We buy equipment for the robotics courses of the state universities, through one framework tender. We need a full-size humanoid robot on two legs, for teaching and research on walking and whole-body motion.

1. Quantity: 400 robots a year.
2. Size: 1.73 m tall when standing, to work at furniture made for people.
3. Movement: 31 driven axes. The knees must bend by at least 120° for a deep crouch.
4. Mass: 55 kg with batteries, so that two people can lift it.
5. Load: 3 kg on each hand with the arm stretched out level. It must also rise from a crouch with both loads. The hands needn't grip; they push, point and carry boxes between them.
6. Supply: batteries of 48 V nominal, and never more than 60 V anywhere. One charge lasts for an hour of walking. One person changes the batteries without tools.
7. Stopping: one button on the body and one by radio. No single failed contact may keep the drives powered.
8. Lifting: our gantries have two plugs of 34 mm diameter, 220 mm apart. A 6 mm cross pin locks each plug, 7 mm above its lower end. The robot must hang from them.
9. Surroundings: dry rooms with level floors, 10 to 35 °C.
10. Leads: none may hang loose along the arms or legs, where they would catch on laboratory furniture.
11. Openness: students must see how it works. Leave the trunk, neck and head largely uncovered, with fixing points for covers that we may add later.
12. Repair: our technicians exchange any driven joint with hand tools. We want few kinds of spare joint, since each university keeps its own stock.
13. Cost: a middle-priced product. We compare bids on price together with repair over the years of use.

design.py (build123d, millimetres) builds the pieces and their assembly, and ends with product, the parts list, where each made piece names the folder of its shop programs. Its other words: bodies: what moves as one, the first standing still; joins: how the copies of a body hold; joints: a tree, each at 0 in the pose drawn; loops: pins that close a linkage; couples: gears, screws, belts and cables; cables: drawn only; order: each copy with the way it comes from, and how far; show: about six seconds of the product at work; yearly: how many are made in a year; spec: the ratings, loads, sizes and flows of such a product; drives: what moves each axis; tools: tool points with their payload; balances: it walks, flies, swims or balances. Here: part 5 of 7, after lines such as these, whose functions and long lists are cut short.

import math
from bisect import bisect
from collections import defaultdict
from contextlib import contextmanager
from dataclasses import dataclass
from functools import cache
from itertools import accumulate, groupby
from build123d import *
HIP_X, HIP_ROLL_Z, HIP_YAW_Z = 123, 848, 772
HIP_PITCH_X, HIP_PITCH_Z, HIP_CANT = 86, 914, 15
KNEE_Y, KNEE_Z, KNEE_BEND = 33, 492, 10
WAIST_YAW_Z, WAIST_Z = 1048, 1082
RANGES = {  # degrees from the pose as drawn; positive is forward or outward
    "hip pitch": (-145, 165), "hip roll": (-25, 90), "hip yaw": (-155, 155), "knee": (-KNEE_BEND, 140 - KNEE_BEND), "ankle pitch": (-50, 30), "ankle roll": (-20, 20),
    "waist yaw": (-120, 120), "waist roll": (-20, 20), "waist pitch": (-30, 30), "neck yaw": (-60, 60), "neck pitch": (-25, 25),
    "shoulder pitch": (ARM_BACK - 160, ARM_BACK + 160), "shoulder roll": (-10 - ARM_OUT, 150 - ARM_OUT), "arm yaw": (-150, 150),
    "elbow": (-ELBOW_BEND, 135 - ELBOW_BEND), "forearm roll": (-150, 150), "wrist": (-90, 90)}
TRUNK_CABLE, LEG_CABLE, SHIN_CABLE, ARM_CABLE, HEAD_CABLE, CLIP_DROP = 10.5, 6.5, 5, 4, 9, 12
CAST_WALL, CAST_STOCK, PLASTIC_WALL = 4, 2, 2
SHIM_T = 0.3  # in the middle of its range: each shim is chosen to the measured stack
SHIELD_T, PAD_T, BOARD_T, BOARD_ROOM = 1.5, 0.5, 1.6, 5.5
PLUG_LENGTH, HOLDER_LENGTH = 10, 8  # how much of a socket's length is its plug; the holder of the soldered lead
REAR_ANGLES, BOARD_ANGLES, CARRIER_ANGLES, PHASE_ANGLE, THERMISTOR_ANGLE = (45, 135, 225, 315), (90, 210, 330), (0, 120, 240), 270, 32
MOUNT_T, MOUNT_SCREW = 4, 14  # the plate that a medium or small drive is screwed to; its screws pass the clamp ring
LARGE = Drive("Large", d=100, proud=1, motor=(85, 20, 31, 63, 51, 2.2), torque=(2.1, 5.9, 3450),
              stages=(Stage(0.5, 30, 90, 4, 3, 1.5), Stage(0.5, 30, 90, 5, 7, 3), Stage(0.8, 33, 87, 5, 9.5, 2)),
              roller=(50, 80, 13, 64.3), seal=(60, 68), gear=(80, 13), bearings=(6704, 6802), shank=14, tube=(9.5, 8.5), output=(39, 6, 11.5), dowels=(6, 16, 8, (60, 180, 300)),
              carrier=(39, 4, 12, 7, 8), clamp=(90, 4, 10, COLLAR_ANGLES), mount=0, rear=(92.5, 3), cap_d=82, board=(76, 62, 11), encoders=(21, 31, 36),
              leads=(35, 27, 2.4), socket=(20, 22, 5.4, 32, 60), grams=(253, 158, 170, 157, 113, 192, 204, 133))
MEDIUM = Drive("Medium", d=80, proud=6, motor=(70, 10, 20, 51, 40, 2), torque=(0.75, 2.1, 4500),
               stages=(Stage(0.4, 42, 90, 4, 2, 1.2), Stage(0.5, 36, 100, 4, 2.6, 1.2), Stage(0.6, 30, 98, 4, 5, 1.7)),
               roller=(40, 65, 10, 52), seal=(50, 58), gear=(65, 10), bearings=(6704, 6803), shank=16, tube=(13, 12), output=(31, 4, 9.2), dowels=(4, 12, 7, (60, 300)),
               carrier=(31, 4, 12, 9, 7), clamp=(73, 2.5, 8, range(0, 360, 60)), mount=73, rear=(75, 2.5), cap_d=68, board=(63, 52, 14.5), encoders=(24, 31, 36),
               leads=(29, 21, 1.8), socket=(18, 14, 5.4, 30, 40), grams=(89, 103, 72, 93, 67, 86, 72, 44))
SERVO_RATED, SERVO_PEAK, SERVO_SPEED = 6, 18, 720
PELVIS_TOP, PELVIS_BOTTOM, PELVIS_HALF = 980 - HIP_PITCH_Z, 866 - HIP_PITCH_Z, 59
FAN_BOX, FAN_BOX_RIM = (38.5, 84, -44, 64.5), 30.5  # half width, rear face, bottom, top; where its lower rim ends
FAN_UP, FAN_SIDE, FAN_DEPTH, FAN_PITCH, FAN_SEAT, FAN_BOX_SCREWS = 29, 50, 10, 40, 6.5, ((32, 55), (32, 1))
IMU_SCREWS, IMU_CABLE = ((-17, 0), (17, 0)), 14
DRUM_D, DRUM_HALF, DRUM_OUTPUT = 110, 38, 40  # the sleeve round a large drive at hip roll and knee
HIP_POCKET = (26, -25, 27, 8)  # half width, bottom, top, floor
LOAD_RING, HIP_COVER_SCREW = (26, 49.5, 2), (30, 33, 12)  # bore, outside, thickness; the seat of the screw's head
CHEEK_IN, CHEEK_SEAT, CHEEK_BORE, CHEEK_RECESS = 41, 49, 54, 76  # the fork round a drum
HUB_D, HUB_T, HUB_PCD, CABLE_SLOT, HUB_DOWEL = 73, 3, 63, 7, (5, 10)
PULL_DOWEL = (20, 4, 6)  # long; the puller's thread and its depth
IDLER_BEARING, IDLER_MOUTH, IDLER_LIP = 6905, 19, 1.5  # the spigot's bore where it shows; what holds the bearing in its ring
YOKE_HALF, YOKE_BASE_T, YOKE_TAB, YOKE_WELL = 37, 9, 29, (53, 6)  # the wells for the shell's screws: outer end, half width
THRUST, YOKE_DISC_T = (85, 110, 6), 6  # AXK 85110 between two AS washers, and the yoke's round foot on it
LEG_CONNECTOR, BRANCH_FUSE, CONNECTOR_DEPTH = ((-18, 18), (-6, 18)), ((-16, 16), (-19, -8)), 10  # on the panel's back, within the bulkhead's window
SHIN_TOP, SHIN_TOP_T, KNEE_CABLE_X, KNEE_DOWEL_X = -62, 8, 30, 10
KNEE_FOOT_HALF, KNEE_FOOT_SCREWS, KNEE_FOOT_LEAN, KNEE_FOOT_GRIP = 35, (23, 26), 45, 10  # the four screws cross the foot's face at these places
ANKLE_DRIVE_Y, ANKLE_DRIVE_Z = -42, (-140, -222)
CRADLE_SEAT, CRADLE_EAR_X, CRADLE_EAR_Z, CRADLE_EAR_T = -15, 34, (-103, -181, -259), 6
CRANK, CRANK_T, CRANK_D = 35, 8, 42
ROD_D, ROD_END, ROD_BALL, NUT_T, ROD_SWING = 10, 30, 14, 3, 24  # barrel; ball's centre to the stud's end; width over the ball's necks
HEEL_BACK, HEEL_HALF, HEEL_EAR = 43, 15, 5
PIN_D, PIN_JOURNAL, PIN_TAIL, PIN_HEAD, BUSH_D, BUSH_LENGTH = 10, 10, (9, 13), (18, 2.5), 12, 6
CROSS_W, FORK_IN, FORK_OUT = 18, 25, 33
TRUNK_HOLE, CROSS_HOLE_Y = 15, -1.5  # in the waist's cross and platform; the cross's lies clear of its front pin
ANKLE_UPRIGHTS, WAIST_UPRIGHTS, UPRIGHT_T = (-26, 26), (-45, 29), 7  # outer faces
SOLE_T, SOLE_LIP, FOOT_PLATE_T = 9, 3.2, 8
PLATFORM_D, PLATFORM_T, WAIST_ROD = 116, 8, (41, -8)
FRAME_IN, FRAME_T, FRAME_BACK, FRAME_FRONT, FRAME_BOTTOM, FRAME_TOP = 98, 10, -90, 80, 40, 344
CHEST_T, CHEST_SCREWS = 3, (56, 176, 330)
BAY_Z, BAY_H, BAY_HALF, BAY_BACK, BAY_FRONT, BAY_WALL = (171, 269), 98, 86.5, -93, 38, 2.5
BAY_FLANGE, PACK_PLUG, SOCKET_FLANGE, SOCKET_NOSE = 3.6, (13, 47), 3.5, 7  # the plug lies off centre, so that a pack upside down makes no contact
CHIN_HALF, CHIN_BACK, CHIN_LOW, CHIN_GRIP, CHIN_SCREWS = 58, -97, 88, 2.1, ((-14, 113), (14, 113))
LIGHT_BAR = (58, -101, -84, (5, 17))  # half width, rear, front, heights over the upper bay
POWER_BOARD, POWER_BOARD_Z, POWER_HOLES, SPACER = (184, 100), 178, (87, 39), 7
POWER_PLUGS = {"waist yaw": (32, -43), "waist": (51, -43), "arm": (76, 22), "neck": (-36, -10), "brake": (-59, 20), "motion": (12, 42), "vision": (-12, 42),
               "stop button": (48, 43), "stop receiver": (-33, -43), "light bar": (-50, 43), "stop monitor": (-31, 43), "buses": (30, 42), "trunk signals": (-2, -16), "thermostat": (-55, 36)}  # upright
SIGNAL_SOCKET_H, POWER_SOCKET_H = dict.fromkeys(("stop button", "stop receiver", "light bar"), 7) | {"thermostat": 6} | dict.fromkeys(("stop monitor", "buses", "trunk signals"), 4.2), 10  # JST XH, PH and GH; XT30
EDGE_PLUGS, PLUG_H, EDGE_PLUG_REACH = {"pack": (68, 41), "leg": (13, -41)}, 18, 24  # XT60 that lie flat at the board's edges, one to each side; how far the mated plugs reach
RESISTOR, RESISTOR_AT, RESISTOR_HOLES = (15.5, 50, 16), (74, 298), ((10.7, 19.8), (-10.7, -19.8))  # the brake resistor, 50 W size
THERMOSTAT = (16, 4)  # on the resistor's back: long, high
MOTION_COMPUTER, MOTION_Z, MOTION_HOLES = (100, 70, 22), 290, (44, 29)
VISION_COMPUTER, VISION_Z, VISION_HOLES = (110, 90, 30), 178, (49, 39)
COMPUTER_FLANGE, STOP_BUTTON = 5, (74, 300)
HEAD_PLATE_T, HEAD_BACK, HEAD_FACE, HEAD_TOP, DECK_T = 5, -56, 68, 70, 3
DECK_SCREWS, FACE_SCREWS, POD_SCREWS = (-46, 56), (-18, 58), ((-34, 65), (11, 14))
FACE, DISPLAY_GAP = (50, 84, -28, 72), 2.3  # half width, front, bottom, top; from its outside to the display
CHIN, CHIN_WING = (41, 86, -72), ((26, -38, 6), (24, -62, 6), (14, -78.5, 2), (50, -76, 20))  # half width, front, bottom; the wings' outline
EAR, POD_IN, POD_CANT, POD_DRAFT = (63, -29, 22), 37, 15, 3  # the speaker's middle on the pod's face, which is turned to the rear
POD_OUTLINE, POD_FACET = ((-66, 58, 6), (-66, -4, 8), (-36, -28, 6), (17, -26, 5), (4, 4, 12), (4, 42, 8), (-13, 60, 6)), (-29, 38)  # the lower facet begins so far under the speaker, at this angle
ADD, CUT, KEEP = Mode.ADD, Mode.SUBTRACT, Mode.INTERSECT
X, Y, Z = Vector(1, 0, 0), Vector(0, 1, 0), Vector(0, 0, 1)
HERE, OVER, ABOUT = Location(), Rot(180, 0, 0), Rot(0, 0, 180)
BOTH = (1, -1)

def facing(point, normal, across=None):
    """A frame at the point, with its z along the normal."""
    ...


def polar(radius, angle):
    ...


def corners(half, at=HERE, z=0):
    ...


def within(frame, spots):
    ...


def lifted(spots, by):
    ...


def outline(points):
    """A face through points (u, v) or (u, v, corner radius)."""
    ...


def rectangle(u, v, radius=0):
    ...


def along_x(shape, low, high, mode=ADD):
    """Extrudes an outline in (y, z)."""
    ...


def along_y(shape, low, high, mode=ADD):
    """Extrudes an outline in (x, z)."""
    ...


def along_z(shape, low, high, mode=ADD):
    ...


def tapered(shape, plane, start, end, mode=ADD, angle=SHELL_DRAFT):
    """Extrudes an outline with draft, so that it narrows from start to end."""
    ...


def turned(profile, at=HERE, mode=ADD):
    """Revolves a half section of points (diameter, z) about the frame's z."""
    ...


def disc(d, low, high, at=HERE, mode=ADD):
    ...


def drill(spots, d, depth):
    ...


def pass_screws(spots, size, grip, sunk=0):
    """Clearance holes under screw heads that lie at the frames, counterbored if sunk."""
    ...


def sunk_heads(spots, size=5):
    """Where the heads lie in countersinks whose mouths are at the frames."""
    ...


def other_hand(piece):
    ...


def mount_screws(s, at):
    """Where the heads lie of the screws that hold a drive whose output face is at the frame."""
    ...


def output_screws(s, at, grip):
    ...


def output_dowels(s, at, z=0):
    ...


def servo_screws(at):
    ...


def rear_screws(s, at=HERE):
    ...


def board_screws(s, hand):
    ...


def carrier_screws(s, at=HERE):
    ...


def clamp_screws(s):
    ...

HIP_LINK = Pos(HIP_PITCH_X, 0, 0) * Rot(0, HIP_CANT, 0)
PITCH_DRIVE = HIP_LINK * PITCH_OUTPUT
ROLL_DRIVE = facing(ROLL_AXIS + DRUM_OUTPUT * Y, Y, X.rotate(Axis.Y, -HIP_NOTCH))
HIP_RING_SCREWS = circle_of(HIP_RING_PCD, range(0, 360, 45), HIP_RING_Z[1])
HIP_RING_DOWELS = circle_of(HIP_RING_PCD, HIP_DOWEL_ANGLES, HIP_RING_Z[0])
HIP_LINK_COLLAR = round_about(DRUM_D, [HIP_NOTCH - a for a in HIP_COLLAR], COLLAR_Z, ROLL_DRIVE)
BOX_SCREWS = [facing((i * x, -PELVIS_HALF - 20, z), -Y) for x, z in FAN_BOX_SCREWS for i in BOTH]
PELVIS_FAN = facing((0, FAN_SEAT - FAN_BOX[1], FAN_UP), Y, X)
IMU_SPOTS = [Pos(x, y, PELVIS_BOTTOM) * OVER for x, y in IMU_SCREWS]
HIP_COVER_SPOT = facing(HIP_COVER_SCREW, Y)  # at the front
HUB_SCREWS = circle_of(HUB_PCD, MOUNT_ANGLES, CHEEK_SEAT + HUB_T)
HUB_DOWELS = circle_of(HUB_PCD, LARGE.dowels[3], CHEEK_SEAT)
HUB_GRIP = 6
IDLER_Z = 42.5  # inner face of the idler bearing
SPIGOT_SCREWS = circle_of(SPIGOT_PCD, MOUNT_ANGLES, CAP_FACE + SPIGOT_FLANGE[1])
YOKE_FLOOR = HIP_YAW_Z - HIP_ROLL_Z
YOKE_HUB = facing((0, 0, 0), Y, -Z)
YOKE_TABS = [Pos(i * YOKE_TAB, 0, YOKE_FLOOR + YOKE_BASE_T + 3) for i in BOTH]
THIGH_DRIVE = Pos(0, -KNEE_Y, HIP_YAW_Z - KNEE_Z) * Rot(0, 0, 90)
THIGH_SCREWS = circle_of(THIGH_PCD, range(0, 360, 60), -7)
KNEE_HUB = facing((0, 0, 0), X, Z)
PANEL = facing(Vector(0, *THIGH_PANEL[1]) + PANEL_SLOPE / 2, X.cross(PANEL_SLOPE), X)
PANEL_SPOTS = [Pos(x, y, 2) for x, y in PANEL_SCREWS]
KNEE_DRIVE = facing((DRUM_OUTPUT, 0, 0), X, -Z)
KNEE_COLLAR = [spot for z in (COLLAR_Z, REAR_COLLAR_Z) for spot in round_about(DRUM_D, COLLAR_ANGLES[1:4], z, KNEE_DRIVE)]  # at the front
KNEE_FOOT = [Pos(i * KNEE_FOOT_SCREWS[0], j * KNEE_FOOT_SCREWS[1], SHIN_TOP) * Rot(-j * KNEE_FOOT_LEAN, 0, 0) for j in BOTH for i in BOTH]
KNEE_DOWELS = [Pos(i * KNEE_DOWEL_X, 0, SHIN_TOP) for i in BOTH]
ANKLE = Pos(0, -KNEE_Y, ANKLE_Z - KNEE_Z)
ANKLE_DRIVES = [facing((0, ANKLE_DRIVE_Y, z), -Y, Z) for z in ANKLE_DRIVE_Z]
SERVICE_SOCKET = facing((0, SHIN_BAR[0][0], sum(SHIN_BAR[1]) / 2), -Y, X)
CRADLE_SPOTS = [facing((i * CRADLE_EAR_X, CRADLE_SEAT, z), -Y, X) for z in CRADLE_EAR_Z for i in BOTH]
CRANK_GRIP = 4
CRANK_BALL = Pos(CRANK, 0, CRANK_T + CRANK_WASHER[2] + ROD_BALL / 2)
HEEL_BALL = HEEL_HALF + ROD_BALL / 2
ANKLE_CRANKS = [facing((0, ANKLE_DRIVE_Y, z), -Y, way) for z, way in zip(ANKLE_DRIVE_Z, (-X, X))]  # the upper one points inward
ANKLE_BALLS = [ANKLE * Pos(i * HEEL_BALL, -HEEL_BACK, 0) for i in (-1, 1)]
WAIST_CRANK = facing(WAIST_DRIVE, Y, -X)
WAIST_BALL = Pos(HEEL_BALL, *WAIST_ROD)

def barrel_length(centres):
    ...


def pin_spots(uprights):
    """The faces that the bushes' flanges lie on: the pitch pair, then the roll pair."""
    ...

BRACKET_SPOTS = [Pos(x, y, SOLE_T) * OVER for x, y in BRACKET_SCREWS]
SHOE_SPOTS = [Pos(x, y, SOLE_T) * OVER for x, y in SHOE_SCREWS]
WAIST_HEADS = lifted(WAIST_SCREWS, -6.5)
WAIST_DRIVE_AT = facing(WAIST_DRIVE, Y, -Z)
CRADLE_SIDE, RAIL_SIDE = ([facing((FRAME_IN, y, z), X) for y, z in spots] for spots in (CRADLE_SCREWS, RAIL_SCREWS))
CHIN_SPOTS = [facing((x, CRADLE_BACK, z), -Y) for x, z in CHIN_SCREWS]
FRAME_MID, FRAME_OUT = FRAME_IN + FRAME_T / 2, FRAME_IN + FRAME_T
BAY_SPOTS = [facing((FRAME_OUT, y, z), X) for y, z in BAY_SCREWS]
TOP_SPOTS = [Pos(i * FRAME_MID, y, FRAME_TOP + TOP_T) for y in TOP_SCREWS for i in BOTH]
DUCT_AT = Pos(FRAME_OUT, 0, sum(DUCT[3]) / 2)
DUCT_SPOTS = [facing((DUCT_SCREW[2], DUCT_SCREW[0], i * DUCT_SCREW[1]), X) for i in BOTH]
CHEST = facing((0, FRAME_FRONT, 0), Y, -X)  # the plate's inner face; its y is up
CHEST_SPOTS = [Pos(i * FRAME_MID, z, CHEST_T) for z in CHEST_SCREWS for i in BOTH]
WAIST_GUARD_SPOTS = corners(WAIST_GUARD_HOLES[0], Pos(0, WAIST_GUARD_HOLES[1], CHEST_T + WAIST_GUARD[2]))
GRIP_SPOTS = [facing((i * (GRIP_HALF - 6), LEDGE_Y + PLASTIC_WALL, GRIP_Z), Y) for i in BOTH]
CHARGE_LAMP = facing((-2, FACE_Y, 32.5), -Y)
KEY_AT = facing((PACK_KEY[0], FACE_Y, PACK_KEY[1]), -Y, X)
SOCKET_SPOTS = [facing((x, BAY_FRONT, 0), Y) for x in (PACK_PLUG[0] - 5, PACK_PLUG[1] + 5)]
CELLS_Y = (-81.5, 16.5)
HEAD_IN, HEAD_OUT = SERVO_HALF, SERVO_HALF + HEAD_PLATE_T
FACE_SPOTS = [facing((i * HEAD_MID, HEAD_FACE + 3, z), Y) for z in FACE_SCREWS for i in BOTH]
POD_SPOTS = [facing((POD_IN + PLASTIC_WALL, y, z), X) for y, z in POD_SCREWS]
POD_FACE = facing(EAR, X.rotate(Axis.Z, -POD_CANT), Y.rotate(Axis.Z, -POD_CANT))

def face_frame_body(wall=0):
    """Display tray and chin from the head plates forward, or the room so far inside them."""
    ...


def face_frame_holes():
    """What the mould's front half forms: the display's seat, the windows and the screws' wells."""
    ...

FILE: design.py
def make_face_frame():
    """It frames the display; the chin below holds the depth camera, and its wings pass the neck."""
    wide, _, low = CHIN
    with BuildPart() as wings:
        for i in BOTH:
            along_z([(i * wide, HEAD_FACE), (i * (wide - 0.6), 10), (i * (wide - 2.2), 10), (i * (wide - 2.8), HEAD_FACE)], -90, -20)
        along_x([(HEAD_FACE, -32), *CHIN_WING, (HEAD_FACE, low)], -wide, wide, KEEP)
    with BuildPart() as room:
        add(face_frame_body(PLASTIC_WALL))
        for spot in FACE_SPOTS:
            turned([(0, -3), (9.4, -3), (9.8, 10), (0, 10)], spot, CUT)
    with BuildPart() as frame:
        add(face_frame_body())
        add([room.part, face_frame_holes()], mode=CUT)
        add(wings.part)
    return frame.part


def make_display():
    half, front, bottom, top = FACE
    with BuildPart() as display:
        along_y(rectangle((DISPLAY_GAP - half, half - DISPLAY_GAP), (bottom + DISPLAY_GAP, top - DISPLAY_GAP), 6), front - 5, front)
    return display.part


def make_depth_camera():
    with BuildPart() as camera:
        along_z(rectangle((-32, 32), (-9, 9), 4), -14, 6)
        drill([Pos(x, 0, 6) for x in (-22, 0, 22)], 9, 1)
    return camera.part


def pod_body(wall=0):
    """The right pod's outside, or the room so far inside it."""
    under, angle = POD_FACET
    with BuildSketch() as rim:
        add(outline(POD_OUTLINE))
        if wall:
            offset(amount=-wall)
    with BuildPart() as body:
        tapered(rim.sketch.face(), Plane.YZ, POD_IN - wall / 2, 80, angle=POD_DRAFT)
        for face in (POD_FACE, POD_FACE * Pos(0, under, 0) * Rot(angle, 0, 0)):
            disc(200, -wall, 40, face, CUT)
    return body.part


def make_right_speaker_pod():
    """An angular shell, open toward the head plate, on which its two lugs stand."""
    with BuildSketch() as lugs:
        for (y, z), (along, up) in zip(POD_SCREWS, ((0, -3.5), (-4, 0))):
            SlotCenterPoint((y + along, z + up), (y, z), 8)
    with BuildPart() as pod:
        add(pod_body())
        for lug in lugs.sketch.faces():
            along_x(lug, POD_IN, POD_IN + PLASTIC_WALL)
        add(pod_body(PLASTIC_WALL), mode=CUT)
        for spot in POD_SPOTS:
            turned([(0, -1), (7.4, -1), (7, HEAD_OUT - POD_IN - PLASTIC_WALL), (0, HEAD_OUT - POD_IN - PLASTIC_WALL)], spot)
        turned([(0, 0), (55, 0), (52, 1.8), (0, 1.8)], POD_FACE)
        turned([(0, -PLASTIC_WALL), (45, -PLASTIC_WALL), (49, 1.8), (0, 1.8)], POD_FACE, CUT)
        pass_screws(POD_SPOTS, 3, 6)
    return pod.part


def make_left_speaker_pod():
    return other_hand(make_right_speaker_pod())


def make_speaker():
    with BuildPart() as speaker:
        turned([(0, -16), (25, -16), (25, -8), (39, -8), (50, -2), (50, 0), (44, 0), (40, -1), (18, -6), (12, -3), (0, -2)])
    return speaker.part


# ================================================================ assembly: where each copy lies, what it moves with, and in which order it goes in
places, bodies = defaultdict(list), defaultdict(list)
joins, joints, couples, drives, loops, cables, tools, order = [], [], [], [], [], [], [], []
benches = [order]
CAP, BUTTON, SUNK, TAPPING = "Cap screw M", "Button screw M", "Countersunk screw M", "Tapping screw "


def join(how, *pairs):
    joins.extend([a, b, how] for a, b in pairs)


class Fitter:
    """Builds the middle and the right side as they are written, and the left side as the mirror image."""

    def __init__(self, side=""):
        self.side, self.hand = side, -1 if side == "left" else 1

    def named(self, *names):
        return [f"{self.side} {name}".strip() for name in names]

    def handed(self, piece):
        return f"{self.side.title()} {piece}"

    def world(self, v):
        return [round(c, 3) + 0.0 for c in (self.hand * v.X, v.Y, v.Z)]

    def point(self, frame):
        return self.world(frame.position)

    def way(self, frame, v=Z):
        return self.world((frame * Pos(v.normalized())).position - frame.position)

    def copy(self, piece, body, frame, twin=HERE):
        """twin: the turn that makes a piece its own mirror image in its XZ plane."""
        if self.hand < 0:
            plane = Plane(frame)
            frame = facing(*(Vector(-v.X, v.Y, v.Z) for v in (plane.origin, plane.z_dir, plane.x_dir))) * twin
        places[piece].append(frame)
        bodies[body].append(name := f"{piece}-{len(places[piece])}")
        return name

    def step(self, names, frame, side=Z, travel=100):
        benches[-1].append({"put": list(names)} | ({"from": self.way(frame, side), "travel": travel} if benches[-1] else {}))
        return names

    def put(self, piece, body, frame, side=Z, travel=100, twin=HERE):
        """One copy, which comes from that side of its own frame."""
        return self.step([self.copy(piece, body, frame, twin)], frame, side, travel)[0]

    def unit(self, frame, side, *parts, travel=100):
        """The parts (piece, body) of a bought unit, which go in together."""
        return self.step([self.copy(piece, body, frame) for piece, body in parts], frame, side, travel)

    @contextmanager
    def bench(self, name, frame, side=Z, travel=150):
        """A group that is built aside, and then put in from that side of the frame."""
        benches.append([])
        yield
        order.append({"group": name, "steps": benches.pop()})
        self.step(["@" + name], frame, side, travel)

    def screws(self, kind, size, length, body, frame, spots, travel=0):
        spots = within(frame, spots)
        names = [self.copy(f"{kind}{size}x{length}", body, spot) for spot in spots]
        for _, alike in groupby(zip(names, spots), key=lambda pair: self.way(pair[1])):
            alike = list(alike)
            self.step([name for name, _ in alike], alike[0][1], Z, travel or length + 1)

    def dowels(self, d, length, body, frame, spots, depth, owner, kind="Dowel"):
        """Presses a dowel so deep into the owner at each spot."""
        spots = lifted(within(frame, spots), -depth)
        names = self.step([self.copy(f"{kind} {d}x{length}", body, spot) for spot in spots], spots[0], Z, length + 1)
        join("press", *((name, owner) for name in names))

    def bearing(self, number, outer, inner, frame, side):
        return self.unit(frame, side, (f"Bearing {number} outer ring", outer), (f"Bearing {number} inner ring", inner), travel=40)

    def hinge(self, name, on, moves, frame, axis=Z, span=None, **more):
        axis = [self.hand * c + 0.0 for c in self.way(frame, axis)]
        joints.append({"name": name, "type": "hinge", "on": on, "moves": moves, "at": self.point(frame), "axis": axis} | ({"range": list(span)} if span else {}) | more)

    def cable(self, d, *stops, finish="black rubber"):
        """Stops are (body, frame, point, direction), the last two in the frame."""
        cables.append({"d": d, "finish": finish, "through": [[body, self.point(frame * Pos(*p)), self.way(frame, v)] for body, frame, p, v in stops]})


class Joint:
    """One drive. sense is 1 if its hinge's positive turn takes the output forward about the frame's z."""

    def __init__(self, fit, s, name, case, output, frame, clocked=None, sense=1):
        self.fit, self.s, self.name, self.case, self.output = fit, s, name, case, output
        self.frame, self.clocked, self.sense = frame, clocked or frame, sense

    def build(self, side=-Z, idler=False, lead=True, housing=None):
        """lead: a lead is soldered to its board and threaded out through the cable tube before the cap goes on."""
        fit, s, case, output, frame, clocked = self.fit, self.s, self.case, self.output, self.frame, self.clocked
        rotor, n, top = self.name + " rotor", s.name, Pos(0, 0, s.board_z - BOARD_T) * OVER
        with fit.bench(self.name + " drive", frame, side):
            housing = fit.put(housing or f"{n} housing", case, frame)
            parts = ((f"{n} reducer case", case, frame), (f"{n} reducer carrier", output, clocked), (f"{n} reducer sun", rotor, clocked))
            _, carrier, sun = fit.step([fit.copy(*part) for part in parts], frame)
            fit.unit(frame, Z, (f"{n} roller bearing outer ring", case), (f"{n} roller bearing inner ring", output), travel=40)
            self.flange = fit.put(f"{n} output flange", output, clocked, Z, 30)
            fit.screws(CAP, *s.carrier[1:3], output, clocked, carrier_screws(s), 25)
            if not idler:
                self.dowel()
            fit.put(f"{n} shim", case, frame * Pos(0, 0, s.roller_front), Z, 30)
            ring = fit.put(f"{n} clamp ring", case, frame, Z, 30)
            fit.screws(BUTTON, *s.clamp[1:3], case, frame, clamp_screws(s), 15)
            seal = fit.put(f"{n} lip seal", case, frame, Z, 10)
            stack, _ = fit.unit(frame, -Z, (f"{n} stator stack", case), (f"{n} stator windings", case))
            with fit.bench(rotor + " unit", frame, -Z, 100):
                shaft = fit.put(f"{n} rotor shaft", rotor, clocked)
                magnets = fit.put(f"{n} magnet ring", rotor, frame, -Z)
                bearings = [fit.bearing(number, case, rotor, frame * Pos(0, 0, z), way) for number, z, way in zip(s.bearings, (s.nose, s.bearing_z), (Z, -Z))]
            fit.put(f"Wave washer {s.bearing}", case, frame * Pos(0, 0, s.bearing_z) * OVER, Z, 20)
            shield = fit.put(f"{n} end shield", case, frame, -Z, 30)
            fast = fit.put(f"{n} rotor encoder ring", rotor, frame, -Z, 20)
            tube = fit.put(f"{n} cable tube", output, frame, -Z)
            slow = fit.put(f"{n} output encoder ring", output, frame, -Z, 20)
            pad = fit.put(f"{n} thermal pad", case, frame * Pos(0, 0, s.board_z), -Z, 20)
            with fit.bench(self.name + " board", frame, -Z, 20):
                board = fit.put(f"{n} driver board", case, frame * Pos(0, 0, s.board_z) * OVER)
                bush = fit.put(f"{n} cable bush", case, frame * Pos(0, 0, s.board_z), Z, 10)
            fit.screws(CAP, 2.5, 6, case, frame, board_screws(s, fit.hand))
            join("solder", (fit.put(f"{n} drive socket", case, frame * Pos(s.socket_r, 0, 0) * top, Z, 20), board))
            if lead:
                join("solder", (fit.put(f"{n} lead holder", case, frame * Pos(-s.holder_r, 0, 0) * top, Z, 20), board))
            self.cap = fit.put(f"{n} idler cap" if idler else f"{n} cap", case, frame, -Z, 20)
            fit.screws(CAP, s.rear[1], 10, case, frame, rear_screws(s))
        join("glue", (stack, housing), (magnets, shaft), (sun, shaft), (fast, shaft), (tube, self.flange), (slow, tube), (pad, shield))
        join("press", (seal, ring), (bush, board), *((inner, shaft) for _, inner in bearings))
        fit.hinge(rotor, case, rotor, frame)
        couples.append({"follows": rotor, "drive": self.name, "ratio": self.sense * s.ratio, "between": [sun, carrier], "unit": True})
        for angle, d in (*((a, s.leads[2]) for a in s.phase_angles), (THERMISTOR_ANGLE, 2)):
            fit.cable(d, *((case, frame, (*polar(s.leads[0], fit.hand * angle), z), -Z) for z in (s.stack_back - s.overhang, s.board_z)))
        self.motor = [stack, magnets]

    def mount(self, lead=True):
        """Puts the drive behind its plate and screws it there."""
        self.build(lead=lead)
        self.fit.screws(BUTTON, 3, MOUNT_SCREW, self.case, self.frame, mount_screws(self.s, HERE))

    def dowel(self, length=None, kind="Dowel"):
        s = self.s
        self.fit.dowels(s.dowels[0], length or s.dowels[1], self.output, self.clocked, output_dowels(s, HERE), s.dowels[2], self.flange, kind)

    def bolt(self, grip, length, kind=CAP):
        """Screws the link to the output flange."""
        self.fit.screws(kind, self.s.output[1], length, self.output, self.clocked, output_screws(self.s, HERE, grip))

    def axis(self, on, moves, span, forward=1):
        """The hinge; forward is 1 if it turns about the frame's z."""
        self.fit.hinge(self.name, on, moves, self.frame, forward * Z, span)
        drives.append({"joint": self.name, "by": self.motor, "rated": self.s.rated, "peak": self.s.peak, "speed": self.s.speed, "brake": False})

    def notch(self, outside=0):
        """The way in through the cap's notch to the plug."""
        s = self.s
        return [(self.case, self.frame, (x, 0, s.plug_z), -X) for x in (s.cap_d / 2 + outside, s.socket[3])]

    def hollow(self, beyond=-4):
        """The way of the soldered lead from its holder through the cable tube."""
        s = self.s
        return [(self.case, self.frame, (HOLDER_LENGTH / 2 - s.holder_r, 0, s.plug_z), X), (self.case, self.frame, (0, 0, s.encoder_z + 2), Z), (self.output, self.clocked, (0, 0, beyond), Z)]

    def centre(self):
        """The way of the soldered lead out of the middle of the cap."""
        s = self.s
        return [self.hollow()[0], (self.case, self.frame, (0, 0, s.end), -Z)]


def backward(stops):
    return [(body, frame, p, -Vector(v)) for body, frame, p, v in stops[::-1]]


def servo(fit, name, case, output, frame):
    """A bought actuator of wrist or neck, screwed into its pocket."""
    by = fit.unit(frame, -Z, ("Actuator case", case), ("Actuator output", output))
    fit.screws(BUTTON, 2.5, 8, case, frame, servo_screws(HERE))
    drives.append({"joint": name, "by": by, "rated": SERVO_RATED, "peak": SERVO_PEAK, "speed": SERVO_SPEED, "brake": False})


def close_fork(fit, joint, frame, cheeks):
    """Hub and idler bearing, which join a fork to the large drive between its cheeks. The dowels go in through the hub, and are drawn first when it comes apart."""
    drum, fork, rear, cap = joint.case, joint.output, frame * OVER, joint.frame * Pos(0, 0, -DRUM_OUTPUT) * OVER
    fit.put("Output hub", fork, frame, Z, 30)
    joint.dowel(PULL_DOWEL[0], "Pull dowel")
    joint.bolt(HUB_GRIP, 16)
    fit.dowels(*HUB_DOWEL, fork, frame, HUB_DOWELS, HUB_DOWEL[1] - HUB_T, cheeks)
    fit.screws(BUTTON, 5, 10, fork, frame, HUB_SCREWS)
    fit.put("Idler spigot", drum, cap, Z, 30)
    fit.screws(SUNK, 3, 6, drum, cap, sunk_heads(SPIGOT_SCREWS, 3), 25)
    with fit.bench(joint.name + " idler", rear, Z, 30):
        ring = fit.put("Idler ring", fork, rear)
        outer, _ = fit.bearing(IDLER_BEARING, fork, drum, rear * Pos(0, 0, IDLER_Z), -Z)
    fit.screws(BUTTON, 5, 10, fork, rear, HUB_SCREWS, 30)
    join("press", (outer, ring))


def press_bushes(fit, owner, body, frame, spots):
    join("press", *((fit.put("Flanged bush", body, frame * spot, Z, 8), owner) for spot in spots))


def line_hole(fit, owner, body, frame, hole, length):
    """A grommet in a cable's hole, which runs up from the frame."""
    join("glue", (fit.put(f"Grommet {hole}x{length}", body, frame, Z, length + 1), owner))


def pin_cross(fit, cross, body, frame, spots):
    join("press", *((fit.put("Cross pin", body, frame * spot, Z, PIN_JOURNAL + PIN_TAIL[1] + 1), cross) for spot in lifted(spots, 1)))


def fit_crank(fit, joint):
    with fit.bench(joint.name + " arm", joint.clocked, Z, 30):
        join("press", (fit.put("Crank", joint.output, joint.clocked), fit.put("Crank pin", joint.output, joint.clocked * Pos(CRANK, 0, 0), -Z, 30)))
    joint.bolt(CRANK_GRIP, 12)
    fit.hinge(joint.name, joint.case, joint.output, joint.frame)


def screw_rod(fit, piece, rod, line, *ends):
    """A barrel with a rod end and its lock nut in each end."""
    middle = facing(ends[1][0].position + line / 2, line)
    fit.put(piece, rod, middle)
    for (ball, owner), out in zip(ends, (line, -line)):
        eye = facing(ball.position, out, Plane(ball).z_dir.cross(out))
        fit.put("Lock nut", rod, facing(middle.position + out.normalized() * barrel_length(line.length) / 2, out), Z, 20)
        fit.step([fit.copy("Rod end eye", rod, eye), fit.copy("Rod end ball", owner, ball)], eye, Z, 30)


def press_rod(fit, piece, rod, line, *ends):
    """A link with a spherical bearing pressed into each eye."""
    foot = facing(ends[1][0].position, line, Y.cross(line))
    link = fit.put(piece, rod, foot, twin=ABOUT)
    for (ball, owner), eye in zip(ends, (foot * facing((0, 0, line.length), Y), foot * facing((0, 0, 0), X))):
        ring, _ = fit.step([fit.copy("Spherical bearing ring", rod, eye), fit.copy("Spherical bearing ball", owner, ball)], eye, Z, 20)
        join("press", (ring, link))


def fit_rods(body, mouth, build, *rods):
    """Two push rods (piece, drive, ball). Each goes onto its crank's pin; the heel shaft then passes both lower balls, whose frames look away from the ears, and the spacer, which comes from the fork's mouth."""
    for piece, joint, heel in rods:
        fit, rod, crank = joint.fit, joint.name + " rod", joint.clocked * CRANK_BALL
        fit.put("Crank washer", joint.output, joint.clocked * Pos(CRANK, 0, CRANK_T), Z, 20)
        with fit.bench(rod, crank, Z, 40):
            build(fit, piece, rod, crank.position - heel.position, (crank, joint.output), (heel, body))
        fit.screws(BUTTON, 5, 8, joint.output, crank, [Pos(0, 0, ROD_BALL / 2)])
        joints.append({"name": rod, "type": "ball", "on": joint.output, "moves": rod, "at": fit.point(crank), "axis": fit.way(crank), "range": [-ROD_SWING, ROD_SWING]})
        loops.append({"between": [rod, body], "at": fit.point(heel), "type": "ball"})
    fit.step([fit.copy("Heel spacer", body, heel * Pos(0, 0, -HEEL_BALL))], HERE, mouth, 30)
    fit.put("Heel shaft", body, heel * Pos(0, 0, -HEEL_BALL), Z, 60)
    for _, joint, heel in rods:
        joint.fit.screws(BUTTON, 5, 8, body, heel, [Pos(0, 0, ROD_BALL / 2)])


def parallel_axes(pitch, roll, pair, arms):
    """Two cranks drive two axes together; arms are the rods' levers about them."""
    # Both motors work both axes, though each axis names one; the ratings hold with the cranks level
    for name, other, joint, arm in zip((pitch, roll), (roll, pitch), pair, arms):
        gain = arm / CRANK
        drives.append({"joint": name, "with": other, "by": joint.motor, "rated": round(2 * MEDIUM.rated * gain), "peak": round(2 * MEDIUM.peak * gain), "speed": round(MEDIUM.speed / gain), "brake": False})


# ---------------------------------------------------------------- pelvis
PELVIS, TORSO, WAIST = Pos(0, 0, HIP_PITCH_Z), Pos(0, 0, WAIST_Z), Pos(0, 0, WAIST_YAW_Z)
BRANCH = ("pelvis", PELVIS, (0, 0, 48), -Z)  # the trunk cable's cores part here
MIDDLE, SIDES = Fitter(), (Fitter("right"), Fitter("left"))

def build_pelvis(fit):
    pelvis = fit.put("Pelvis", "pelvis", PELVIS)
    for side in SIDES:
        side.dowels(*MEDIUM.dowels[:2], "pelvis", PELVIS * PITCH_DRIVE, HIP_RING_DOWELS, MEDIUM.dowels[2], pelvis)
    fit.put("Inertial unit", "pelvis", PELVIS, -Z)
    fit.screws(CAP, 3, 10, "pelvis", PELVIS, lifted(IMU_SPOTS, 5))
    with fit.bench("fan box", PELVIS, -Y):
        fit.put("Fan box", "pelvis", PELVIS)
        fit.unit(PELVIS * PELVIS_FAN, Z, ("Fan frame", "pelvis"), ("Fan rotor", "pelvis"))
        fit.screws(TAPPING, 2.9, 16, "pelvis", PELVIS * PELVIS_FAN, corners((FAN_PITCH / 2, FAN_PITCH / 2), z=FAN_DEPTH))
    fit.screws(CAP, 3, 25, "pelvis", PELVIS, BOX_SCREWS)
    fit.cable(3, BRANCH, ("pelvis", PELVIS, (0, IMU_CABLE, 10), -Z), ("pelvis", PELVIS, (0, IMU_CABLE, PELVIS_BOTTOM), -Z))
    fit.cable(3, BRANCH, ("pelvis", PELVIS, (0, -20, 36), -Y), ("pelvis", PELVIS, (0, FAN_SEAT + FAN_DEPTH - FAN_BOX[1], FAN_UP + 6), -Y))


# ---------------------------------------------------------------- legs
def build_leg(fit):
    hip, yoke, thigh, shin, cross, foot = fit.named("hip", "hip yoke", "thigh", "shin", "ankle cross", "foot")
    names = fit.named("hip pitch", "hip roll", "hip yaw", "knee", "ankle pitch", "ankle roll", "upper ankle crank", "lower ankle crank")
    link, fork, leg, floor = PELVIS * HIP_LINK, Pos(HIP_X, 0, HIP_ROLL_Z), Pos(HIP_X, KNEE_Y, KNEE_Z), Pos(HIP_X, 0, 0)
    ankle, out = leg * ANKLE, Pos(0, 0, DRUM_OUTPUT)
    pitch = Joint(fit, LARGE, names[0], "pelvis", hip, PELVIS * PITCH_DRIVE)
    roll = Joint(fit, LARGE, names[1], hip, yoke, link * ROLL_DRIVE, fork * YOKE_HUB * out, sense=-1)
    yaw = Joint(fit, MEDIUM, names[2], thigh, yoke, leg * THIGH_DRIVE, sense=-1)
    knee = Joint(fit, LARGE, names[3], shin, thigh, leg * KNEE_DRIVE, leg * KNEE_HUB * out)
    pair = [Joint(fit, MEDIUM, name, shin, name, leg * frame, leg * crank) for name, frame, crank in zip(names[6:], ANKLE_DRIVES, ANKLE_CRANKS)]
    pitch_pins, roll_pins = pin_spots(ANKLE_UPRIGHTS)

    pitch.build(Z, housing="Hip housing")
    fit.screws(CAP, 4, 20, "pelvis", pitch.frame, HIP_RING_SCREWS)
    line_hole(fit, fit.put(fit.handed("hip link"), hip, link, X, twin=ABOUT), hip, pitch.frame, 12, HIP_POCKET[3])
    fit.put("Load ring", hip, pitch.frame * Pos(0, 0, HIP_POCKET[3]))
    pitch.bolt(HIP_POCKET[3] + LOAD_RING[2], 20, BUTTON)
    roll.build(Z, idler=True)
    fit.screws(SUNK, 5, 10, hip, link, sunk_heads(HIP_LINK_COLLAR))
    fit.put("Hip cover", hip, link, X)
    fit.screws(TAPPING, 2.9, 16, hip, link, [HIP_COVER_SPOT])

    with fit.bench(thigh + " unit", leg, -Z):
        knee_fork = fit.put("Thigh", thigh, leg, twin=ABOUT)
        with fit.bench(thigh + " panel", leg * PANEL, Z, 100):
            panel = fit.put("Thigh panel", thigh, leg * PANEL, twin=ABOUT)
            join("glue", *((panel, fit.put(piece, thigh, leg * PANEL, -Z, 20, twin=ABOUT)) for piece in ("Leg connector", "Branch fuse")))
        fit.screws(BUTTON, 3, 6, thigh, leg * PANEL, PANEL_SPOTS)
        with fit.bench(yaw.name + " unit", yaw.frame):
            fit.put("Thigh ring", thigh, yaw.frame)
            yaw.mount(lead=False)
        fit.screws(CAP, 4, 20, thigh, yaw.frame, THIGH_SCREWS)
        fit.put("Thrust shim", thigh, yaw.frame * Pos(0, 0, -THRUST[2] - SHIM_T), Z, 20)
        fit.put("Thrust bearing", thigh, yaw.frame * Pos(0, 0, -THRUST[2]), Z, 20)
        hip_fork = fit.put("Hip yoke", yoke, fork, twin=ABOUT)
        yaw.bolt(YOKE_BASE_T - 3, 14)
        fit.put("Yoke shell", yoke, fork, travel=150)
        fit.screws(BUTTON, 3, 8, yoke, fork, YOKE_TABS)
    close_fork(fit, roll, fork * YOKE_HUB, hip_fork)

    with fit.bench(shin + " unit", leg, -Z):
        casting = fit.put("Shin", shin, leg, twin=ABOUT)
        press_bushes(fit, casting, shin, ankle, pitch_pins)
        line_hole(fit, casting, shin, leg * Pos(-KNEE_CABLE_X, 0, SHIN_TOP - SHIN_TOP_T), 8, SHIN_TOP_T)
        if fit.side == "left":
            join("glue", (fit.put("Service socket", shin, leg * SERVICE_SOCKET), casting))
            fit.cable(2, (shin, leg * SERVICE_SOCKET, (0, 0, -7), -Z), *pair[0].notch(6))  # the CAN pair only
        with fit.bench(knee.name + " unit", leg):
            drum = fit.put(fit.handed("knee drum"), shin, leg, twin=ABOUT)
            fit.dowels(*LARGE.dowels[:2], shin, leg, [spot * OVER for spot in KNEE_DOWELS], LARGE.dowels[2], drum)
            knee.build(Z, idler=True)
            fit.screws(SUNK, 5, 10, shin, leg, sunk_heads(KNEE_COLLAR))
        fit.screws(CAP, 6, 20, shin, leg, lifted(KNEE_FOOT, KNEE_FOOT_GRIP), 40)
        with fit.bench(shin + " drives", leg, -Y):
            fit.put("Ankle cradle", shin, leg, twin=ABOUT)
            for joint in pair:
                joint.mount(lead=joint is pair[0])
        fit.screws(CAP, 4, 16, shin, leg, lifted(CRADLE_SPOTS, CRADLE_EAR_T))
        with fit.bench(foot + " unit", ankle, -Z):
            plate = fit.put("Foot plate", foot, floor * Pos(0, 0, SOLE_T), twin=ABOUT)
            bracket = fit.put("Foot bracket", foot, ankle, twin=ABOUT)
            fit.screws(BUTTON, 5, 16, foot, floor, BRACKET_SPOTS)
            fit.put("Shoe", foot, floor, twin=ABOUT)
            fit.screws(TAPPING, 2.9, 16, foot, floor, SHOE_SPOTS)
            join("glue", (fit.put("Sole", foot, floor, -Z, twin=ABOUT), plate))
            press_bushes(fit, bracket, foot, ankle, roll_pins)
            centre = fit.put("Ankle cross", cross, ankle, twin=ABOUT)
            pin_cross(fit, centre, cross, ankle, roll_pins)
        pin_cross(fit, centre, cross, ankle, pitch_pins)
        for joint in pair:
            fit_crank(fit, joint)
        fit_rods(foot, Z - Y, press_rod, *zip(("Long ankle rod", "Short ankle rod"), pair, (leg * ball * facing((0, 0, 0), i * X) for ball, i in zip(ANKLE_BALLS, (-1, 1)))))
    close_fork(fit, knee, leg * KNEE_HUB, knee_fork)

    pitch.axis("pelvis", hip, RANGES["hip pitch"])
    roll.axis(hip, yoke, RANGES["hip roll"], -1)
    yaw.axis(yoke, thigh, RANGES["hip yaw"])
    knee.axis(thigh, shin, RANGES["knee"], -1)
    fit.hinge(names[4], shin, cross, ankle, X, RANGES["ankle pitch"])
    fit.hinge(names[5], cross, foot, ankle, Y, RANGES["ankle roll"])
    parallel_axes(*names[4:6], pair, (HEEL_BACK, HEEL_BALL))

    socket = (LARGE.socket[3], 0, LARGE.plug_z)
    cheek, face, back = CHEEK_IN + 3.5, ANKLE_DRIVE_Y - MEDIUM.end + 3, -CONNECTOR_DEPTH
    fit.cable(LEG_CABLE, BRANCH, ("pelvis", pitch.frame, (LARGE.socket[3] + 7, 0, LARGE.end - 1), Z), ("pelvis", pitch.frame, socket, -X))
    fit.cable(LEG_CABLE, *pitch.hollow(), (hip, link, (14, 0, 0), X), (hip, roll.frame, (61, 0, -56), -Z), (hip, roll.frame, (57, 0, -69), -X - Z), *roll.notch())
    fit.cable(LEG_CABLE, *roll.hollow(), (yoke, fork, (0, cheek + 1, -12), -Z), (yoke, fork, (0, cheek, -45), -Z), (yoke, fork, (0, 26, YOKE_FLOOR + YOKE_BASE_T + 4), -Y), (yoke, fork, (0, 2, YOKE_FLOOR + YOKE_BASE_T - 1), -Y / 2 - Z),
              (yoke, yaw.frame, (0, 0, -4), -Z), (thigh, yaw.frame, (0, 0, MEDIUM.end), -Z), (thigh, leg, (0, -14, 186), Y - Z / 2), (thigh, leg * PANEL, (0, 33, back - 30), -Y), (thigh, leg * PANEL, (0, 12, back - 9), Z), (thigh, leg * PANEL, (0, 12, back), Z))
    fit.cable(ARM_CABLE, (thigh, leg * PANEL, (-12, 11, back), -Z), (thigh, leg * PANEL, (-12, -1, back - 14), -Y), (thigh, leg * PANEL, (-12, -13.5, back), Z))
    fit.cable(ARM_CABLE, (thigh, leg * PANEL, (12, -13.5, back), -Z), (thigh, leg * PANEL, (6, -8, back - 34), Y - X - Z), (thigh, leg, (-14, 28, 165), Z), (thigh, leg, (-6, 18, 206), Z - Y / 2), *yaw.notch(4))
    fit.cable(LEG_CABLE, (thigh, leg * PANEL, (11, 2, back), -Z), (thigh, leg * PANEL, (13, 2, back - 10), X / 3 - Z), (thigh, leg, (35, 24, 104), X / 3 - Z), (thigh, leg, (cheek - 1, 14, 60), -Y - Z), (thigh, leg, (cheek - 1, 0, 40), -Z), (thigh, leg, (cheek + 1, 0, 12), -Z),
              *backward(knee.hollow()))
    fit.cable(SHIN_CABLE, *backward(knee.notch()), (shin, leg, (-KNEE_CABLE_X, 0, SHIN_TOP - SHIN_TOP_T), -Z), (shin, leg, (-20, 12, -81), X + Y - Z), *pair[0].notch(6))
    fit.cable(SHIN_CABLE, *pair[0].centre(), (shin, leg, (0, face, -152), -Z), (shin, leg, (0, face, -172), -Z), *pair[1].notch())


# ---------------------------------------------------------------- waist and torso
POWER = TORSO * CHEST * Pos(0, POWER_BOARD_Z, -SPACER) * Rot(0, 180, 0)  # the board's parts look backward

CLIP = TORSO * Pos(14, -44, FRAME_TOP - CLIP_DROP)  # it grips the head's cable
TRUNK = ("torso", TORSO, (0, 54, 76), -Z)  # where the leads of both legs and the waist yaw drive meet
HEAD_TRUNK = ("torso", TORSO, (20, 24, 331), -Y)  # where that cable's three leads meet


def plug(name):
    """A cable's way from an upright socket of the power board out of its plug."""
    return [("torso", POWER, (*POWER_PLUGS[name], BOARD_T + high), Z) for high in (SIGNAL_SOCKET_H.get(name, POWER_SOCKET_H), PLUG_H)]


def edge_plug(name, side=1):
    x, y = EDGE_PLUGS[name]
    return "torso", POWER, (side * x, y + math.copysign(EDGE_PLUG_REACH, y), BOARD_T + 4), Y * math.copysign(1, y)


def build_waist(fit):
    yaw = Joint(fit, MEDIUM, "waist yaw", "pelvis", "waist", WAIST * Rot(0, 0, 60), WAIST)  # its plug lies clear of the hip drives
    pitch_pins, roll_pins = pin_spots(WAIST_UPRIGHTS)
    fit.put("Waist drum", "pelvis", WAIST)
    with fit.bench("waist yaw unit", WAIST):
        fit.put("Waist ring", "pelvis", WAIST)
        yaw.mount(lead=False)
    fit.screws(CAP, 4, 70, "pelvis", WAIST, WAIST_HEADS)
    platform = fit.put("Waist platform", "waist", TORSO)
    press_bushes(fit, platform, "waist", TORSO, roll_pins)
    line_hole(fit, platform, "waist", WAIST, TRUNK_HOLE, PLATFORM_T)
    yaw.bolt(4, 12)
    cross = fit.put("Waist cross", "waist cross", TORSO)
    line_hole(fit, cross, "waist cross", TORSO * Pos(0, CROSS_HOLE_Y, -CROSS_W / 2), TRUNK_HOLE, CROSS_W)
    pin_cross(fit, cross, "waist cross", TORSO, roll_pins)
    pair = [Joint(side, MEDIUM, name, "torso", name, TORSO * WAIST_DRIVE_AT, TORSO * WAIST_CRANK) for side in SIDES for name in side.named("waist crank")]
    with fit.bench("waist cradle unit", TORSO):
        press_bushes(fit, fit.put("Waist cradle", "torso", TORSO), "torso", TORSO, pitch_pins)
        for joint in pair:
            joint.mount(lead=False)
            fit_crank(joint.fit, joint)
    pin_cross(fit, cross, "waist cross", TORSO, pitch_pins)
    fit_rods("waist", Y, screw_rod, *(("Waist rod", joint, TORSO * WAIST_BALL * facing((0, 0, 0), X)) for joint in pair))
    for joint in pair:
        side, inline = joint.fit, joint.frame * Pos(15, 0, MEDIUM.end) * OVER
        join("glue", (side.put("Inline connector", "torso", inline), joint.cap))
        side.cable(ARM_CABLE, ("torso", inline, (6, 12, 3.5), X), ("torso", inline, (31, 6, 1), -Y), *joint.notch(), finish="red rubber")
        side.cable(ARM_CABLE, ("torso", inline, (6, -12, 3.5), X), ("torso", TORSO, (20, -46, 35), Y - X), ("torso", TORSO, (10, -20, 35), Y), ("torso", TORSO, (8, 30, 36), Y),
                   ("torso", TORSO, (8, 60, 70), Z), ("torso", TORSO, (46, 46, 116), Z), *backward(plug("waist")))
        side.cable(LEG_CABLE, edge_plug("leg"), TRUNK)

    yaw.axis("pelvis", "waist", RANGES["waist yaw"])
    fit.hinge("waist roll", "waist", "waist cross", TORSO, Y, RANGES["waist roll"])
    fit.hinge("waist pitch", "waist cross", "torso", TORSO, -X, RANGES["waist pitch"])
    parallel_axes("waist pitch", "waist roll", pair, (WAIST_ROD[0], HEEL_BALL))
    fit.cable(ARM_CABLE, *plug("waist yaw"), ("torso", TORSO, (22, 47, 116), -X / 2 - Z), TRUNK)
    fit.cable(TRUNK_CABLE, TRUNK, ("torso", TORSO, (0, 22, 34), -Y - Z / 2),
              ("waist cross", TORSO, (0, CROSS_HOLE_Y, 8), -Z), ("waist cross", TORSO, (0, CROSS_HOLE_Y, -8), -Z), ("waist", WAIST, (0, 0, 0), -Z), ("pelvis", WAIST, (0, 0, MEDIUM.end), -Z), BRANCH)
    fit.cable(ARM_CABLE, BRANCH[:3] + (Y,), ("pelvis", yaw.frame, (MEDIUM.socket[3] + 5, 0, MEDIUM.end - 2), Z), yaw.notch()[1])


def build_torso(fit):
    for side in SIDES:
        side.put("Waist rail", "torso", TORSO * Pos(FRAME_MID, 0, 0), X, twin=ABOUT)
        side.screws(BUTTON, 5, 20, "torso", TORSO, lifted(RAIL_SIDE, FRAME_T))
        with side.bench(side.side + " side", TORSO, X):
            side.put(side.handed("side frame"), "torso", TORSO, twin=ABOUT)
            side.put("Air duct", "torso", TORSO * DUCT_AT, X, twin=OVER)
            side.screws(BUTTON, 3, 8, "torso", TORSO * DUCT_AT, DUCT_SPOTS)
        side.screws(BUTTON, 5, 20, "torso", TORSO, lifted(CRADLE_SIDE, FRAME_T))
    with fit.bench("stop receiver unit", TORSO, -Y):
        join("glue", (fit.put("Receiver cover", "torso", TORSO), fit.put("Stop receiver", "torso", TORSO)))
    fit.screws(CAP, 3, 8, "torso", TORSO, lifted(CHIN_SPOTS, CHIN_GRIP), 70)
    for k, z in enumerate(BAY_Z):
        at = TORSO * Pos(0, 0, z)
        with fit.bench(f"bay {k + 1}", at, -Y, 200):
            bay = fit.put("Battery bay", "torso", at)
            fit.put("Bay socket", "torso", at, -Y, 150)
            fit.screws(BUTTON, 3, 6, "torso", at, SOCKET_SPOTS)
            join("glue", (fit.put("Eject pad", "torso", at, -Y, 150), bay))
        for side in SIDES:
            side.screws(TAPPING, 2.9, 19, "torso", at, BAY_SPOTS)
        with fit.bench(f"pack {k + 1}", at, -Y, 200):
            tub = fit.put("Pack tub", "torso", at)
            cells = fit.put("Cell block", "torso", at, -Y, 150)
            join("glue", (fit.put("Cell guard", "torso", at, -Y, 30), cells))
            with fit.bench(f"pack face {k + 1}", at, -Y):
                face = fit.put("Pack face", "torso", at)
                key = fit.put("Pack key", "torso", at * KEY_AT, Z, 20)
                lamp = fit.put("Charge lamp", "torso", at * CHARGE_LAMP, -Z, 20)
                fit.put("Pack grip", "torso", at, -Y)
                fit.screws(TAPPING, 2.9, 9.5, "torso", at, GRIP_SPOTS)
        join("glue", (cells, tub), (face, tub), (lamp, face), (key, face))
        join("snap", (tub, bay))
        for part in (CHARGE_LAMP, KEY_AT):
            fit.cable(3, ("torso", at, (part.position.X, CELLS_Y[0], 35), -Y), ("torso", at * part, (0, 0, -PLASTIC_WALL - 1), Z))
        way = (1, -1)[k]
        over = [("torso", TORSO, (64, 43, 200), Z), ("torso", TORSO, (68, 43, 250), Z)] if way > 0 else [("torso", TORSO, (-45, 45, 272), -X)]
        fit.cable(LEG_CABLE, ("torso", at, (PACK_PLUG[way > 0], BAY_FRONT + 3.5, 4), way * X + Z / 2), *over, *backward([edge_plug("pack", way)]))
    shelf = TORSO * Pos(0, 0, BAY_Z[1] + BAY_H / 2)
    holder = fit.put("Light bar holder", "torso", shelf)
    join("glue", (holder, bay), (fit.put("Light bar", "torso", shelf, -Y), holder))
    with fit.bench("top", TORSO):
        join("glue", (fit.put("Top plate", "torso", TORSO * Pos(0, 0, FRAME_TOP)), fit.put("Cable clip", "torso", CLIP, -Z, 20)))
    fit.screws(BUTTON, 5, 16, "torso", TORSO, TOP_SPOTS)

    chest = TORSO * CHEST
    with fit.bench("chest", chest):
        plate = fit.put("Chest plate", "torso", chest)
        fit.put("Waist guard", "torso", chest)
        fit.screws(BUTTON, 3, 6, "torso", chest, WAIST_GUARD_SPOTS)
        join("glue", (plate, fit.put("Board guard", "torso", POWER, Z, 10)))
        for spot in corners(POWER_HOLES, z=-SPACER):
            fit.put("Spacer", "torso", POWER * spot, Z, 10)
        fit.put("Power board", "torso", POWER)
        fit.screws(CAP, 3, 12, "torso", POWER, corners(POWER_HOLES, z=BOARD_T))
        for piece, at, holes in (("Motion computer", Pos(0, MOTION_Z, 0) * Rot(0, 180, 0), MOTION_HOLES), ("Vision computer", Pos(0, VISION_Z, CHEST_T), VISION_HOLES)):
            fit.put(piece, "torso", chest * at)
            fit.screws(CAP, 3, 8, "torso", chest * at, corners(holes, z=COMPUTER_FLANGE))
        resistor = chest * Pos(*RESISTOR_AT, 0) * Rot(0, 180, 0)
        fit.put("Brake resistor", "torso", resistor)
        fit.screws(CAP, 3, 6, "torso", resistor, [Pos(x, y, 2.5) for x, y in RESISTOR_HOLES])
        button = chest * Pos(-STOP_BUTTON[0], STOP_BUTTON[1], CHEST_T)
        fit.put("Stop button", "torso", button)
        fit.put("Stop button nut", "torso", button, -Z, 30)
    fit.screws(BUTTON, 4, 10, "torso", chest, CHEST_SPOTS)

    fit.cable(3, ("torso", button, (0, -5.5, -24), -Y), ("torso", TORSO, (56, 48, 250), -Z), *backward(plug("stop button")))
    fit.cable(4, ("torso", resistor, (0, -RESISTOR[1] / 2, 8), -Y), ("torso", TORSO, (-80, 56, 252), -Y - Z), ("torso", TORSO, (-62, 44, 222), -Z), *backward(plug("brake")))
    fit.cable(3, ("torso", resistor, (0, -THERMOSTAT[0] / 2, RESISTOR[2] + 2), -Y), ("torso", TORSO, (-70, 50, 256), -Z), ("torso", TORSO, (-54, 44, 226), -Z), *backward(plug("thermostat")))
    fit.cable(4, *plug("motion"), ("torso", TORSO, (12, 48, 236), Z), ("torso", TORSO, (12, 68, MOTION_Z - MOTION_COMPUTER[1] / 2), Z))
    for name, x in (("stop monitor", -31), ("buses", 20)):
        fit.cable(4, *plug(name), ("torso", TORSO, (x, 48, 236), Z), ("torso", TORSO, (x, 68, MOTION_Z - MOTION_COMPUTER[1] / 2), Z))
    fit.cable(3, *plug("trunk signals"), ("torso", TORSO, (-2, 44, 148), -Z), ("torso", TORSO, (0, 53, 104), -Z), TRUNK)
    fit.cable(4, *plug("vision"), ("torso", TORSO, (-12, 47, 232), Z), ("torso", TORSO, (-12, 81, 240), Y), ("torso", TORSO, (-12, 98, VISION_Z + VISION_COMPUTER[1] / 2), -Z))
    fit.cable(3, *plug("stop receiver"), ("torso", TORSO, (-6, 46, 114), -Y - Z), ("torso", TORSO, (0, 20, 100), -Y), ("torso", TORSO, (0, -40, 101), -Y), ("torso", TORSO, (0, -60, 101), -Y))
    fit.cable(3, *plug("light bar"), ("torso", TORSO, (-54, 48, 300), Z), ("torso", TORSO, (-40, 20, 329), -Y), ("torso", shelf, (-40, LIGHT_BAR[2], sum(LIGHT_BAR[3]) / 2), -Y))
